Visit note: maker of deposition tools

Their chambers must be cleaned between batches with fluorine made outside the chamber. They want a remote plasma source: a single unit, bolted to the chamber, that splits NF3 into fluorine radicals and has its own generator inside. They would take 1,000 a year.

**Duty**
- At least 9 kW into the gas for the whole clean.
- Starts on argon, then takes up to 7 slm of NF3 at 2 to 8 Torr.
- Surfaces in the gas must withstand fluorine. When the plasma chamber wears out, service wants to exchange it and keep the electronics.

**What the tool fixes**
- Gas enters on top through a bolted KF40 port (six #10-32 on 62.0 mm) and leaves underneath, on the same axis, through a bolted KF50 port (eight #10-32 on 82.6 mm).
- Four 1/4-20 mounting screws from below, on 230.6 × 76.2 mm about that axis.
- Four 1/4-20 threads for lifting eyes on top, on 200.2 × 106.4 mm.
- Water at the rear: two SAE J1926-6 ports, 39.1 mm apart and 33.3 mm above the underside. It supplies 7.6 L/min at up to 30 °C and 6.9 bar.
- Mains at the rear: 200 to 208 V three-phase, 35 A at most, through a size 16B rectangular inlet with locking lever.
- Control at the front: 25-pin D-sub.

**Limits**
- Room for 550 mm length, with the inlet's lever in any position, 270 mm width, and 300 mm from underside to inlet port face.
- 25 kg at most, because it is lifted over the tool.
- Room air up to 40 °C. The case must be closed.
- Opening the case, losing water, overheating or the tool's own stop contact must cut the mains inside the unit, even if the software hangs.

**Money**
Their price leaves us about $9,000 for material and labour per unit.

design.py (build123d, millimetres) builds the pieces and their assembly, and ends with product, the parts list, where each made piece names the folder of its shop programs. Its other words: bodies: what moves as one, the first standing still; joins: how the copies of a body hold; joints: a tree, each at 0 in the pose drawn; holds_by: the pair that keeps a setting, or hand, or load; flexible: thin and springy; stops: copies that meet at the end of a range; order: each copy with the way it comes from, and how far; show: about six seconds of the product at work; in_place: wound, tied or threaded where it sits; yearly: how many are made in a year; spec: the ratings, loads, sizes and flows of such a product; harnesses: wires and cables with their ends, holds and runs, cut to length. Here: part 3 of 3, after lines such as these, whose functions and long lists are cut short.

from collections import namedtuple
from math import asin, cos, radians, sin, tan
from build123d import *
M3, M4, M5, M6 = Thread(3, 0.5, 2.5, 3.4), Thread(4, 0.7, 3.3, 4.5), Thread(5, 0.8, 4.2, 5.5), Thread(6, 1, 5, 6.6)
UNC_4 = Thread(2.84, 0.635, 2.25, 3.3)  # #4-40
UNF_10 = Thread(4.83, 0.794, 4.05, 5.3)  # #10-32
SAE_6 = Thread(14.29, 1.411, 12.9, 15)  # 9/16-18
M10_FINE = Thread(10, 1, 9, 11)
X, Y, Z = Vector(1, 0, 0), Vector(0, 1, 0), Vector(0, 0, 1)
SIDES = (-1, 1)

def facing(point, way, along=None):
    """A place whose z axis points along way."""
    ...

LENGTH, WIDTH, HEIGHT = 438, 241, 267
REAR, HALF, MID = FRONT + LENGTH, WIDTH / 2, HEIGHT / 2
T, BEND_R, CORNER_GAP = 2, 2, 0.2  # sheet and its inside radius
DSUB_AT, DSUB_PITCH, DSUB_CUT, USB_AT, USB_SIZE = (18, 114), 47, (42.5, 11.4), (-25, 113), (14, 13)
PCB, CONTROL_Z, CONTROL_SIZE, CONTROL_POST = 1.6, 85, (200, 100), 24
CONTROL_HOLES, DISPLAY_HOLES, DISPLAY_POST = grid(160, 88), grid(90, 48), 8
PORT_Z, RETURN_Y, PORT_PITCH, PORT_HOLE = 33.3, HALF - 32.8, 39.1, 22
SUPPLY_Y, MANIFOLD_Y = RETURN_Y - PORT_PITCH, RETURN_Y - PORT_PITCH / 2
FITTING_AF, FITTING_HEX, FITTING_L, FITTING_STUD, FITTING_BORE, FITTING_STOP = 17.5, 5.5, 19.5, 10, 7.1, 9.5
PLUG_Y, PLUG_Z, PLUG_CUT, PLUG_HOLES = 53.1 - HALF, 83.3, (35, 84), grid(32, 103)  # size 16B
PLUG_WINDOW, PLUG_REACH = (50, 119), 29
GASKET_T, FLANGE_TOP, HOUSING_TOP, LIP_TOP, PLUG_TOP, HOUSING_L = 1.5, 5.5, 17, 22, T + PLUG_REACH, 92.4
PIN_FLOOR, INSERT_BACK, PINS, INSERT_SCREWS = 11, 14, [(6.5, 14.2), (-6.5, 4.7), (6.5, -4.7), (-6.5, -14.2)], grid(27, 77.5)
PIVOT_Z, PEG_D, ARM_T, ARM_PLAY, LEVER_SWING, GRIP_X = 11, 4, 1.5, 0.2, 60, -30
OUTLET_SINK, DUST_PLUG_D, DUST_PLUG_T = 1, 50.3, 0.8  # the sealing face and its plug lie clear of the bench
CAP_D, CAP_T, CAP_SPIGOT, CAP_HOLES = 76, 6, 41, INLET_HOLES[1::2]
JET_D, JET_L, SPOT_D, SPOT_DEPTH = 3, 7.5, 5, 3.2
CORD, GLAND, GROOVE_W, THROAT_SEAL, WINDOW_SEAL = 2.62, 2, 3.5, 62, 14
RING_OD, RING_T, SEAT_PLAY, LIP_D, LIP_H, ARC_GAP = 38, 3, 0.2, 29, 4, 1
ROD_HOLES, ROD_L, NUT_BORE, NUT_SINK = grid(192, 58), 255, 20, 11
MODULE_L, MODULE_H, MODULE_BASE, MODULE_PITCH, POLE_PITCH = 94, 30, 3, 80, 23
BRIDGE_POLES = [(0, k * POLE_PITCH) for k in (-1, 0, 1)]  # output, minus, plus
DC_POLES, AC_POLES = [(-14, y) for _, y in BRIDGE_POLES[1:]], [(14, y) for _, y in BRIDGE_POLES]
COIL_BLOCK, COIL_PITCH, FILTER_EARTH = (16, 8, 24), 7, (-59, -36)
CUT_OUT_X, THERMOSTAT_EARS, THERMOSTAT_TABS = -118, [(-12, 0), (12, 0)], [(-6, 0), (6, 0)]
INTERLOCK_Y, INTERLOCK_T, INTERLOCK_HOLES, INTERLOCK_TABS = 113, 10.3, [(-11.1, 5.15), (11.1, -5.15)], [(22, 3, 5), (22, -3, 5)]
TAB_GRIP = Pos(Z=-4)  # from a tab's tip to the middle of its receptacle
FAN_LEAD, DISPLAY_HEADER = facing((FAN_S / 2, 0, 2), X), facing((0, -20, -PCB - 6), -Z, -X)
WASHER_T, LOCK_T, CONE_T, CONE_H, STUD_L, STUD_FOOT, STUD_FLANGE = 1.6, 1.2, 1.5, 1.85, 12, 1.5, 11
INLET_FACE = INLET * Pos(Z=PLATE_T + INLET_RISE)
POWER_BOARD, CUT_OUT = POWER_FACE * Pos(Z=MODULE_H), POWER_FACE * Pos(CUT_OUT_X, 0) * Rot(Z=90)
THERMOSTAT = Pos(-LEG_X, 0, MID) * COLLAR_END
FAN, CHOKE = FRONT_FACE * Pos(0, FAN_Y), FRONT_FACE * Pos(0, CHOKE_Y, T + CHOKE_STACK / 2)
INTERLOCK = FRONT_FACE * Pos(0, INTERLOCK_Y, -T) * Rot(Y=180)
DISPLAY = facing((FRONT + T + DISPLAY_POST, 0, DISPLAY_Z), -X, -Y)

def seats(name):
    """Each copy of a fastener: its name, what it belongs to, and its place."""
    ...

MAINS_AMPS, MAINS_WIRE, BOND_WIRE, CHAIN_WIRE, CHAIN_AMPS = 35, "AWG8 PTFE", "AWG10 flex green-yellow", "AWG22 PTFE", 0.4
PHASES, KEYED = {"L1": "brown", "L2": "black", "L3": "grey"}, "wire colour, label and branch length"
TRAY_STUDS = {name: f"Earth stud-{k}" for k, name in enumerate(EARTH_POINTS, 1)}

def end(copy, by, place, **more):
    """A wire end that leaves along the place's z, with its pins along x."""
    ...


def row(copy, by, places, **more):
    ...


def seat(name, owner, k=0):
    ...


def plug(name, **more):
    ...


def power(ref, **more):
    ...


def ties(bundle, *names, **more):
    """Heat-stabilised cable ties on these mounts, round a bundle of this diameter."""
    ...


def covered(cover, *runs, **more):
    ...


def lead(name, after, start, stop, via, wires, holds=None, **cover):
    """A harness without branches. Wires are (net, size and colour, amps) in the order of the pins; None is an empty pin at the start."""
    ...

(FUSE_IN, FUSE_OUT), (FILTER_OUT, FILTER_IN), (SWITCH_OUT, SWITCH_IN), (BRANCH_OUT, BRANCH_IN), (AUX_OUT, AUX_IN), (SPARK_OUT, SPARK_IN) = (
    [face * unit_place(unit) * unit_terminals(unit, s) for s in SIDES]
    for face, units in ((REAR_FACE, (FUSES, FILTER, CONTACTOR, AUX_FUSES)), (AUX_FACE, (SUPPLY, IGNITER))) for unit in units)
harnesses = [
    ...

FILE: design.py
    # The chamber's thermostat is reached through the empty fan opening. Bare contacts pass the grommets and then click into their housings.
    {"name": "Interlocks", "after": seat("Case screw", "front bulkhead")[0],
     "ends": {**{f"{name} plug": plug(name, keyed=KEYED, fitted_in_place=True) for name in ("cover", "plate", "chamber")},
              "cover switch": row("Cover switch-1", "spade 4.8", [INTERLOCK * facing(tab, X, Z) * TAB_GRIP for tab in INTERLOCK_TABS]),
              "plate switch": row("Plate thermostat-1", "flag 6.3", [CUT_OUT * TAB_GRIP * facing((x, y, 20), Y, Z) for x, y in THERMOSTAT_TABS]),
              "chamber switch": row("Thermostat-1", "spade 6.3", [THERMOSTAT * TAB_GRIP * facing((x, y, 20), Z, Y) for x, y in THERMOSTAT_TABS])},
     "holds": {**ties(2.3, "cut-out", "over right", "over left", "chamber", "cover"), **ties(5, "trunk"), "fork": {"at": (-174, 96, 128), "along": -Z}},
     "runs": [*covered("twisted", ["cut-out", 84, (-140, -72, 199), (-152, -72, 200), "over right"], ["cover", 82, (-141, 77, 247), (-152, 78, 246), "trunk"],
                       ["chamber switch", 145, (-133, 0, 133), (-138, 27, 114), (-152, 29, 114), (-156, 51, 122), "chamber"], dressed=True),  # through the grommets
              *covered("twisted", ["plate switch", 39, "cut-out"], ["over right", 82, "over left", 65, "trunk"],
                       ["chamber", 60, (-155, 68, 210), "trunk"], ["cover switch", 27, "cover"],
                       ["fork", 36, "cover plug"], ["fork", 65, (-178, 100, 92), "plate plug"], ["fork", 82, (-174, 100, 80), "chamber plug"]),
              *covered("spiral", ["trunk", 100, (-170, 84, 170), (-190, 90, 160), "fork"])],
     "wires": [[net, f"{name} plug.{k}", f"{name} switch.{k}", f"{CHAIN_WIRE} {colour}", CHAIN_AMPS]
               for name, colour, nets in (("cover", "yellow", ("HOST", "COVER")), ("plate", "white", ("FLOW", "PLATE")), ("chamber", "violet", ("PLATE", "SAFE")))
               for k, net in enumerate(nets, 1)]},
    lead("Fan", "Fan screw-1", plug("fan", after="@front cap"), end("Fan frame-1", "lead", FAN * FAN_LEAD), [90, (-172, -96, 132), "fan", 29],
         [("+24V", "AWG24 red", 0.1), None, ("GND", "AWG24 black", 0.1)], ties(2.8, "fan"), cover="twisted"),
    lead("Display", seat("Small screw", "control")[0], plug("display"), end("Display-1", "JST PH 5", DISPLAY * DISPLAY_HEADER), [50, (-190, 0, 138)],
         [(net, f"AWG26 {colour}", 0.1) for net, colour in (("+5V", "red"), ("GND", "black"), ("SCK", "yellow"), ("MOSI", "white"), ("SELECT", "blue"))]),
    lead("Gate drive", "@front cap", plug("drive"), power("J3"), [115, (-148, -88, 108), "drive", 70, (-124, -107, 194)],
         [(net, f"AWG22 {colour}", 1.2) for net, colour in (("DRIVE_A", "yellow"), ("OUT_B>DRIVE_B", "white"), ("DRIVE_C", "violet"), ("OUT_D>DRIVE_D", "grey"))],
         ties(3.7, "drive"), cover="twisted"),
    lead("Sensing", "@front cap", plug("power"), power("J2"), [100, (-160, -100, 50), (-128, -108, 62)],
         [(net, f"AWG22 {colour}", 0.2) for net, colour in (("+24V", "red"), ("RELAY", "blue"), ("CT", "white"), ("GND", "black"), ("VT", "yellow"))], cover="twisted"),
    lead("Igniter supply", "@front cap", plug("igniter"), row("Ignition module-1", "ferrule", SPARK_IN), [80, (-175, 60, 110)],
         [("SAFE", "AWG22 red", 0.15), None, ("IGNITER", "AWG22 blue", 0.15)], cover="twisted"),
]


def copies(name, *numbers):
    return [f"{name}-{k}" for k in numbers]


def put(names, way, travel=60):
    return {"put": [names] if isinstance(names, str) else names, "from": list(way), "travel": travel}


def group(name, first, *steps):
    return {"group": name, "steps": [{"put": [first]}, *steps]}


def drive(name, owner=None, travel=50):
    """The steps that put these fasteners in, one for each direction."""
    ways = {}
    for copy, belongs, place in seats(name):
        if owner in (None, belongs):
            ways.setdefault(tuple(round(v) for v in Plane(place).z_dir), []).append(copy)
    return [put(names, way, 5 if "Clinch" in name else travel) for way, names in ways.items()]


def wire_up(owner, *names):
    return [step for name in names for step in drive(name, owner)]


def lugs(*owners):
    return [step for owner in owners for step in wire_up(owner, "Weld stud", "Lug", "Mains lug", "Lock washer", "Earth nut", "Terminal screw")]


def male(thread, start, end, at=(0, 0)):
    return {"male": True, "d": thread.d, "pitch": thread.pitch, "from": [*at, start], "to": [*at, end]}


def female(thread, points, top, depth):
    return [{"male": False, "d": thread.d, "pitch": thread.pitch, "from": [x, y, top], "to": [x, y, top - depth]} for x, y in points]


def bought(name, material, finish, grams, threads=()):
    return {"bought": name, "material": material, "finish": finish, "grams": grams, **({"threads": threads} if threads else {})}


GREY, BLUE, OXIDE = "#bdbdb8 paint", "#0c3f94 paint", "#6f706c anodised aluminium"
SHEET, BILLET, STAINLESS = "aluminium 5052-H32", "aluminium 6061-T6", "stainless steel 316"
MADE = [
    (SHEET, GREY, ["Tray", "Side rail", "Hoop", "Front skin", "Right cheek", "Left cheek", "Connector pan", "Rear panel", "Connector plate"]),
    (SHEET, BLUE, ["Cover"]),
    (SHEET, "aluminium", ["Front bulkhead", "Rear bulkhead"]),
    (BILLET, OXIDE, ["Lower block", "Upper block", "Plasma leg"]),
    (BILLET, "aluminium", ["Inlet plate", "Outlet plate"]),  # hard anodised too; the port faces are masked and stay bright
    (BILLET, "aluminium", ["Power cold plate", "Aux cold plate", "Block cold plate"]),
    (BILLET, "black anodised", ["Shipping cap"]),
    ("ceramic Al2O3", "white ceramic", ["Dielectric ring"]),
    ("crystal sapphire", "clear", ["Window"]),
    ("ceramic ferrite MnZn", "dark grey", ["Ferrite core"]),  # a 500 kHz power grade, such as N49
    ("powder core iron", "red", ["Choke core"]),  # carbonyl iron, permeability 6
    ("copper winding", "copper", ["Primary winding", "Choke winding"]),  # litz wire in a triple FEP jacket
    ("silicone", "#c98f8f rubber", ["Core cushion"]),  # an alumina-filled grade of 2 W/mK and 30 Shore A
    ("silicone", "white rubber", ["Choke pad"]),
    ("PEEK", "#b8a688 plastic", ["Window clamp"]),
    ("G10 laminate", "#b5c48a plastic", ["Choke disc", "Choke spacer", "Cover spacer"]),
    ("brass C360", "brass", ["Electrode"]),
    ("brass C360", "nickel", ["Manifold"]),
    ("copper", "copper", ["Supply tube", "Return tube"]),
    ("FR4", "green", ["Power board", "Control board"]),
]
CONNECTOR = "rectangular power inlet size 16B with locking lever, 4 male pins and earth, 80 A 690 V"
CONNECTOR_PARTS = (["Connector gasket-1", "Connector housing-1", "Connector lip-1", "Connector insert-1"]
                   + copies("Connector pin", 1, 2, 3, 4) + copies("Insert screw", 1, 2, 3, 4))
LEVER = ["Lever grip-1", *copies("Lever arm", 1, 2)]
LCD, AXIAL_FAN = "graphic LCD module 128 x 64 dots, 97 x 56, backlit, 5 V 0.4 W", "axial fan 80 x 80 x 25, 24 V 2.4 W, 64 m3/h"
DOOR_SWITCH = "interlock switch V3 with overtravel plunger, 5 A 250 V"
ALL_FOUR, EARTH_STUDS = (1, 2, 3, 4), list(TRAY_STUDS.values())

product = {
    "name": "Remote plasma source",
    "yearly": 1000,
    "pieces": {
        **{name: {"folder": name.lower().replace(" ", "_"), "material": material, "finish": finish}
           for material, finish, names in MADE for name in names},
        "Tamper seal": bought("self-adhesive tamper label 35 x 19.5", "polyester film", "white plastic", 0.1),
        "Leg O-ring": {"bought": f"ORING {RING_OD}x{CORD}", "material": "rubber FFKM"},
        "Throat O-ring": {"bought": f"ORING {THROAT_SEAL}x{CORD}", "material": "rubber FFKM"},
        "Window O-ring": {"bought": f"ORING {WINDOW_SEAL}x{CORD}", "material": "rubber FFKM"},
        "Cap O-ring": {"bought": f"ORING {CAP_SPIGOT}x5", "material": "rubber FKM"},
        "Union": bought("compression union for 3/8 inch tube, with nuts and ferrules", STAINLESS, "stainless steel", 60),
        "Tube fitting": bought("compression fitting 3/8 inch tube x SAE-6, with O-ring, nut and ferrules", STAINLESS, "stainless steel", 45,
                               [male(SAE_6, 0, -FITTING_STUD)]),
        "Water adapter": bought("compression fitting body 3/8 inch tube x SAE-6, with O-ring", STAINLESS, "stainless steel", 28,
                                [male(SAE_6, 0, -FITTING_STUD)]),
        "Half bridge": bought("MOSFET half-bridge module 94 x 34, 600 V 100 A", "copper base, PBT case", "light grey plastic", 145,
                              female(M5, BRIDGE_POLES, MODULE_H, 10)),
        "Rectifier": bought("three-phase bridge rectifier module 94 x 54, 800 V 100 A", "copper base, PBT case", "black plastic", 220,
                            female(M5, DC_POLES + AC_POLES, MODULE_H, 10)),
        "Fuse holder": bought("three-pole fuse holder with 45 A class G fuses, 480 V", "PBT-GF30 V0", "black plastic", 150),
        "Branch fuse holder": bought("two-pole fuse holder with 2 A class CC fuses, 600 V", "PBT-GF30 V0", "black plastic", 60),
        "Line filter": bought("three-phase line filter 250 V 50 A, twin spring clamps 10 mm2, earth stud", "tinned steel", "zinc steel", 600,
                              [male(M5, T, STUD_L, FILTER_EARTH)]),
        "Contactor": bought("contactor 3-pole 50 A, twin spring clamps 10 mm2, coil 24 V DC 6 W", "PBT-GF30 V0", "dark grey plastic", 400),
        "Auxiliary supply": bought("encapsulated power supply 85-264 V AC to 24 V 60 W, fused, base plate to 100 C", "PBT-GF30 V0", "black plastic", 250),
        "Ignition module": bought("high-voltage ignition module 24 V to 5 kV pulses, output on potted leads", "cast epoxy", "black plastic", 80),
        "Thermostat": bought("snap-disc thermostat with fixed ears, opens at 120 C, 10 A", "phenolic", "black plastic", 6),
        "Plate thermostat": bought("snap-disc thermostat with fixed ears, opens at 85 C, 10 A", "phenolic", "black plastic", 6),
        "Flow switch": bought("paddle flow switch M10 x 1 with O-ring, 10 bar, opens under 5 l/min, 1 A", "brass", "brass", 25, [male(M10_FINE, 0, -7)]),
        "Cover switch": bought(DOOR_SWITCH, "PBT-GF30 V0", "black plastic", 6),
        "Switch plunger": bought(DOOR_SWITCH, "PBT-GF30 V0", "red plastic", 0.5),
        "Core pad": bought("thermal gap pad 30 x 30 x 4, 5 W/mK, 40 Shore 00", "silicone", "#8f9fc9 rubber", 11),
        "Dust plug": {**bought("flanged protective plug for a bore of 50", "LDPE", "red plastic", 4), "flexible": True},
        "Photodiode": bought("silicon photodiode in a 12 mm can", "nickel alloy Kovar", "nickel", 2),
        "Fan frame": bought(AXIAL_FAN, "PBT-GF30", "black plastic", 44),
        "Fan rotor": bought(AXIAL_FAN, "PBT-GF30", "dark grey plastic", 30),
        "Display": bought(LCD, "FR4", "black", 30),
        "Display screen": bought(LCD, "glass", "#777c90, lit", 30),
        "D-sub socket": bought("D-sub socket 25-pin, vertical, 12 high", "PBT-GF30 V0", "black plastic", 14,
                               female(UNC_4, [(s * DSUB_PITCH / 2, 0) for s in SIDES], 0, 6)),
        "USB socket": bought("USB-B socket, vertical", "tinned steel", "nickel", 4),
        "Connector gasket": bought(CONNECTOR, "rubber NBR", "black rubber", 5),
        "Connector housing": bought(CONNECTOR, "aluminium A380", "#aab0b8 paint", 70, female(M3, INSERT_SCREWS, FLANGE_TOP, FLANGE_TOP - GASKET_T)),
        "Connector lip": bought(CONNECTOR, "rubber NBR", "black rubber", 8),
        "Connector insert": bought(CONNECTOR, "PC V0", "#b5b29a plastic", 90),
        "Connector pin": bought(CONNECTOR, "copper", "silver", 11),
        "Insert screw": bought(CONNECTOR, "steel", "zinc steel", 1.2, [male(M3, 0, -16)]),
        "Lever arm": bought(CONNECTOR, "stainless steel 304", "stainless steel", 6),
        "Lever grip": bought(CONNECTOR, "PC V0", "black plastic", 20),
        "Lug": bought("bare ring terminal 6 mm2, M5", "copper, tinned", "tin", 2.2),
        "Mains lug": bought("bare ring terminal 10 mm2, M5", "copper, tinned", "tin", 3.8),
        "Igniter lug": bought("crimp ring terminal M4, red nylon sleeve, 0.5-1.5 mm2", "copper, tinned", "tin", 0.6),
        "Tie mount": bought("screw-down cable tie anchor 19.5 x 9.5 x 6, M4, heat-stabilised to 115 C", "PA6 V0", "white plastic", 0.8),
        "Lead clip": {**bought("nylon P-clip 4.5 mm, 9 wide, M4, heat-stabilised to 115 C", "PA6", "black plastic", 0.6), "flexible": True},
        "Grommet": bought("rubber grommet for a 12 mm hole, 12 x 8, 2 mm panel", "rubber", "black rubber", 0.95),
        "Rod washer": bought("large washer ISO 7093 M6, 18 x 1.6", "steel", "zinc steel", 2.8),
        "Conical washer": bought("conical spring washer DIN 6796 M6, 6.4 x 14 x 1.5", "spring steel", "zinc steel", 1.4),
        "Lead sleeve": bought("silicone sleeving 16 x 12, 14 long", "silicone", "white rubber", 2),
        "Weld stud": bought("earthing weld stud M5 x 12 with flange 11 x 1.5, AlMg3", SHEET, "aluminium", 0.9, [male(M5, STUD_FOOT, STUD_L)]),
        "Lock washer": bought("spring lock washer M5, DIN 127 B, 5.1 x 9.2 x 1.2", "spring steel", "zinc steel", 0.4),
        "Board post": bought("tapped weld stud ISO 13918 IT M3, 6 x 24", SHEET, "aluminium", 1.7, female(M3, [(0, 0)], CONTROL_POST, 6)),
        "Display post": bought("tapped weld stud ISO 13918 IT M3, 6 x 8", SHEET, "aluminium", 0.5, female(M3, [(0, 0)], DISPLAY_POST, 6)),
        "Case screw": bought("countersunk cross-recess screw M3 x 8", "stainless steel 304", "stainless steel", 0.5, [male(M3, -1.7, -8)]),
        "Cap screw": bought("socket cap screw #10-32 x 5/8", "stainless steel 304", "stainless steel", 3.5, [male(UNF_10, 0, -15.9)]),
        "Jack screw": bought("D-sub jack screw #4-40, 3.8 high", "brass", "brass", 0.8, [male(UNC_4, 0, -6.4)]),
        "Standoff": bought("threaded board pillar M4 x 30 with stud, 7 across flats", "brass", "brass", 11,
                           [male(M4, 0, -8), *female(M4, [(0, 0)], MODULE_H, 10)]),
        **{name: {"bought": size} for name, size in {
            "Tie rod": f"ROD M6x{ROD_L}", "Rod nut": "ISO4032 M6", "Electrode nut": "ISO4032 M4",
            "Earth stud": "STUD M5x12", "Earth nut": "ISO4032 M5", "Clinch nut M3": "CLINCH M3", "Clinch nut M4": "CLINCH M4",
            "Chamber screw": "ISO4762 M5x20", "Clamp screw": "ISO4762 M4x16", "Module screw": "ISO4762 M5x12",
            "Terminal screw": "ISO7045 M5x10", "Unit screw": "ISO7045 M4x8", "Small screw": "ISO7045 M3x6",
            "Fan screw": "ISO4762 M4x30", "Choke screw": "ISO4762 M4x50", "Collar bolt": "ISO4762 M5x100", "Switch screw": "ISO7045 M3x16"}.items()},
        "Connector screw": {"bought": "ISO4762 M4x12", "finish": "zinc steel"},
    },
    "bodies": {"frame": ["Tray-1"], "lever": LEVER, "rotor": ["Fan rotor-1"]},
    "joins": [
        *[[copy, sheet, "press"] for name in ("Clinch nut M3", "Clinch nut M4") for copy, sheet, _ in seats(name)],
        *[[copy, "Tray-1", "press"] for copy in EARTH_STUDS], *[[copy, sheet, "weld"] for copy, sheet, _ in seats("Weld stud")],
        *[[arm, "Lever grip-1", "press"] for arm in copies("Lever arm", 1, 2)],  # the lever comes joined from its maker
        *[[copy, "Front skin-1", "weld"] for copy in ("Right cheek-1", "Left cheek-1", "Connector pan-1")],  # TIG
        *[[copy, "Front skin-1", "weld"] for copy in copies("Board post", *ALL_FOUR) + copies("Display post", *ALL_FOUR)],  # stud welds
        ["Hoop-1", "Right cheek-1", "weld"], ["Hoop-1", "Left cheek-1", "weld"], ["Hoop-2", "Rear panel-1", "weld"],  # spot welds
        *[[copy, "Tray-1", "weld"] for copy in copies("Side rail", 1, 2)], ["Connector plate-1", "Rear panel-1", "weld"],  # spot welds
        *[[f"Primary winding-{k}", f"Ferrite core-{k}", "glue"] for k in ALL_FOUR], ["Choke winding-1", "Choke core-1", "glue"],  # wound on and varnished
        ["Supply tube-1", "Power cold plate-1", "glue"], ["Return tube-1", "Aux cold plate-1", "glue"],  # pressed home in metal-filled epoxy
        *[[("Supply tube-1", "Return tube-1")[k > 2], f"Block cold plate-{k}", "glue"] for k in ALL_FOUR],
        *[[f"Core pad-{k}", ("Power cold plate-1", "Aux cold plate-1")[k > 4], "glue"] for k in range(1, 9)],  # self-adhesive
        *[[copy, "Inlet plate-1", "glue"] for copy in copies("Cover spacer", 1, 2)], ["Dust plug-1", "Outlet plate-1", "press"],
        ["Supply tube-1", "Union-1", "crimp"], ["Return tube-1", "Union-1", "crimp"],  # nuts swage ferrules on
        ["Supply tube-1", "Tube fitting-1", "crimp"], ["Return tube-1", "Tube fitting-2", "crimp"],
        ["D-sub socket-1", "Control board-1", "solder"], ["USB socket-1", "Control board-1", "solder"],
        *[[copy, "Power cold plate-1", "glue"] for copy in copies("Lead sleeve", 1, 2)],  # silicone adhesive
        ["Photodiode-1", "Window clamp-2", "glue"], ["Tamper seal-1", "Cover-1", "glue"],
    ],
    "joints": [
        {"name": "latch", "type": "hinge", "on": "frame", "moves": "lever", "at": [REAR - T + PIVOT_Z, PLUG_Y, PLUG_Z], "axis": [0, 0, 1],
         "range": [0, LEVER_SWING], "holds_by": "hand"},  # it stays shut only on the pegs of the host's cable hood
        {"name": "fan", "type": "hinge", "on": "frame", "moves": "rotor", "at": list(FAN.position), "axis": [1, 0, 0]},
    ],
    "stops": [{"joint": "latch", "at": 0, "between": ["Lever grip-1", "Rear panel-1"]},
              {"joint": "latch", "at": LEVER_SWING, "between": ["Lever arm-1", "Connector housing-1"]}],
    "harnesses": harnesses,
    "order": [  # case parts are coated after welding; screws without a lock washer, but for the case's, take thread-locker
        {"put": ["Lower block-1"]}, put("Throat O-ring-1", -Z), put("Outlet plate-1", -Z), *drive("Chamber screw", "outlet"),
        put(copies("Dielectric ring", 1, 2), Z), put(copies("Leg O-ring", 1, 2), Z),
        *[group(f"core {k}", f"Ferrite core-{k}", {"put": [f"Primary winding-{k}"], "in_place": "wound"},
                put(f"Core cushion-{2 * k - 1}", -Z), put(f"Core cushion-{2 * k}", Z)) for k in ALL_FOUR],
        put("@core 1", Z), put("@core 3", Z), put(copies("Plasma leg", 1, 2), Z),
        put(copies("Dielectric ring", 3, 4), Z), put(copies("Leg O-ring", 3, 4), Z), put("@core 2", Z), put("@core 4", Z),
        group("head", "Upper block-1", put("Throat O-ring-2", Z), put("Inlet plate-1", Z), *drive("Chamber screw", "inlet"),
              *[put(copy, -X) for copy in ("Window O-ring-1", "Window-1", "Electrode-1", "Window clamp-1", "Electrode nut-1")],
              *[put(copy, X) for copy in ("Window O-ring-2", "Window-2", "Photodiode-1", "Window clamp-2")], *drive("Clamp screw")),
        put("@head", Z), put(copies("Tie rod", *ALL_FOUR), Z, 280),  # class 8.8, set in thread-locker
        group("power plate", "Power cold plate-1", put("Supply tube-1", Y), put(copies("Block cold plate", 1, 2), -Y),
              put(copies("Lead sleeve", 1, 2), -Y), put(copies("Core pad", *ALL_FOUR), Y)),
        put("@power plate", -Y, 180), put("Union-1", Y, 100),  # cold plates, end plates and modules lie on thermal paste
        group("aux plate", "Aux cold plate-1", put("Return tube-1", -Y), put(copies("Block cold plate", 3, 4), Y), put(copies("Core pad", 5, 6, 7, 8), -Y)),
        put("@aux plate", Y, 100), *drive("Collar bolt", travel=110),  # these square the legs before the stack is drawn tight
        *[put(copies(name, *ALL_FOUR), Z) for name in ("Rod washer", "Conical washer", "Rod nut")], *drive("Chamber screw", "cold plates"),
        group("manifold", "Manifold-1", put("Tube fitting-1", -X), put("Tube fitting-2", -X), put("Flow switch-1", Z)), put("@manifold", X),
        put("Thermostat-1", -X), put("Plate thermostat-1", -Y), *drive("Small screw", "thermostats"), *wire_up("plates", "Tie mount", "Unit screw"),
        put(["Auxiliary supply-1", "Ignition module-1"], Y), *drive("Unit screw", "aux"),
        *drive("Igniter lug", travel=15), put("Electrode nut-2", -X), *drive("Unit screw", "Block cold plate-4"),
        group("front bulkhead", "Front bulkhead-1", *wire_up("Front bulkhead-1", "Clinch nut M4", "Clinch nut M3", "Tie mount", "Unit screw"),
              put(copies("Grommet", 1, 2, 3), -X, 10), put(["Cover switch-1", "Switch plunger-1"], X), *drive("Switch screw")),
        put("@front bulkhead", -X), *drive("Case screw", "front bulkhead"),
        put(["Fan frame-1", "Fan rotor-1"], -X), *drive("Fan screw"),
        group("choke", "Choke core-1", {"put": ["Choke winding-1"], "in_place": "wound"}),
        *[put(copy, -X) for copy in ("Choke disc-1", "Choke spacer-1", "Choke pad-1", "@choke", "Choke pad-2", "Choke disc-2")], *drive("Choke screw"),
        put(copies("Lead clip", 1, 2), -Y), *drive("Unit screw", "clips"),
        put(["Rectifier-1", *copies("Half bridge", 1, 2)], -Y), *drive("Module screw"), *drive("Standoff"),
        put("Power board-1", -Y), *wire_up("board", "Lock washer", "Terminal screw", "Unit screw"),
        group("rear bulkhead", "Rear bulkhead-1", *wire_up("Rear bulkhead-1", "Clinch nut M4", "Tie mount", "Unit screw"), put(copies("Grommet", 4, 5, 6, 7), X, 10)),
        put("@rear bulkhead", X, 120), *drive("Case screw", "rear bulkhead"),
        put(["Fuse holder-1", "Branch fuse holder-1", "Line filter-1", "Contactor-1"], X, 120), *drive("Unit screw", "mains"),
        group("tray", "Tray-1", put(copies("Side rail", 1, 2), Z), put(EARTH_STUDS, -Z),
              *[step for sheet in ("Tray-1", "Side rail-1", "Side rail-2") for step in drive("Clinch nut M3", sheet)]),
        put("@tray", -Z), *drive("Case screw", "floor"),
        *lugs("Power cold plate-1", "plate", "Line filter-1", "filter", "Rectifier-1", "inlet", "pin"),
        group("controller", "Control board-1", put(["D-sub socket-1", "USB socket-1"], -X)),
        group("front cap", "Front skin-1", put("Connector pan-1", X), put(copies("Board post", *ALL_FOUR) + copies("Display post", *ALL_FOUR), X),
              put("Right cheek-1", -Y), put("Left cheek-1", Y), put("Hoop-1", X), *drive("Clinch nut M3", "Hoop-1"), *lugs("Right cheek-1"),
              put(["Display-1", "Display screen-1"], X, 100), *drive("Small screw", "display"),
              put("@controller", X, 100), *drive("Small screw", "control"), *drive("Jack screw")),
        put("@front cap", -X, 100), *drive("Case screw", "front"), *lugs("front"),
        group("rear cap", "Rear panel-1", put(["Hoop-2", "Connector plate-1"], -X), *drive("Clinch nut M3", "Hoop-2"),
              *drive("Clinch nut M4", "Connector plate-1"), *lugs("Rear panel-1"), put(CONNECTOR_PARTS + LEVER, X), *drive("Connector screw")),
        put("@rear cap", X, 80), *drive("Case screw", "rear"), *lugs("rear"), put("Water adapter-1", X), put("Water adapter-2", X),
        put(copies("Cover spacer", 1, 2), Z),
        group("cover", "Cover-1", *lugs("Cover-1")), *lugs("cover"), put("@cover", Z, 280), *drive("Case screw", "cover"), put("Tamper seal-1", -Y),
        put("Cap O-ring-1", Z), put("Shipping cap-1", Z), *drive("Cap screw"), put("Dust plug-1", -Z),
    ],
    "show": [{"move": {"latch": LEVER_SWING}, "seconds": 1.5}, {"light": True, "seconds": 1},
             {"move": {"fan": 1800}, "seconds": 3.5, "steady": True}],
    "spec": {
        "size": [LENGTH + PLUG_REACH, WIDTH, None], "grams": 21300, "volts": 208, "watts": 10000,  # three-phase, 35 A at most
        "mates": [["Inlet plate-1", "KF40 port", list(INLET_FACE.position), [0, 0, 1]], ["Outlet plate-1", "KF50 port", [0, 0, OUTLET_SINK], [0, 0, -1]],
                  ["Outlet plate-1", "1/4-20"], ["Inlet plate-1", "1/4-20"]],
        "vacuum": ["Inlet plate-1", "Upper block-1", "Plasma leg-1", "Plasma leg-2", "Lower block-1", "Outlet plate-1"],
        "mbar": 1.3, "meets": ["NF3", "F2", "Ar plasma"],
        "flows": [{"of": "water", "bar": 6.9, "in": [REAR + 5, SUPPLY_Y, PORT_Z], "out": [REAR + 5, RETURN_Y, PORT_Z], "bore": 7},
                  # with shipping cap and dust plug off; the gas is at 1.3 to 13 mbar and the bar presses from outside
                  {"of": "NF3 gas", "bar": 1, "in": [0, 0, HEIGHT - 5], "out": [0, 0, 15], "bore": JET_D}],
        "loads": [{"in": "Supply tube-1", "bar": 6.9}, {"in": "Return tube-1", "bar": 6.9}],
    },
}
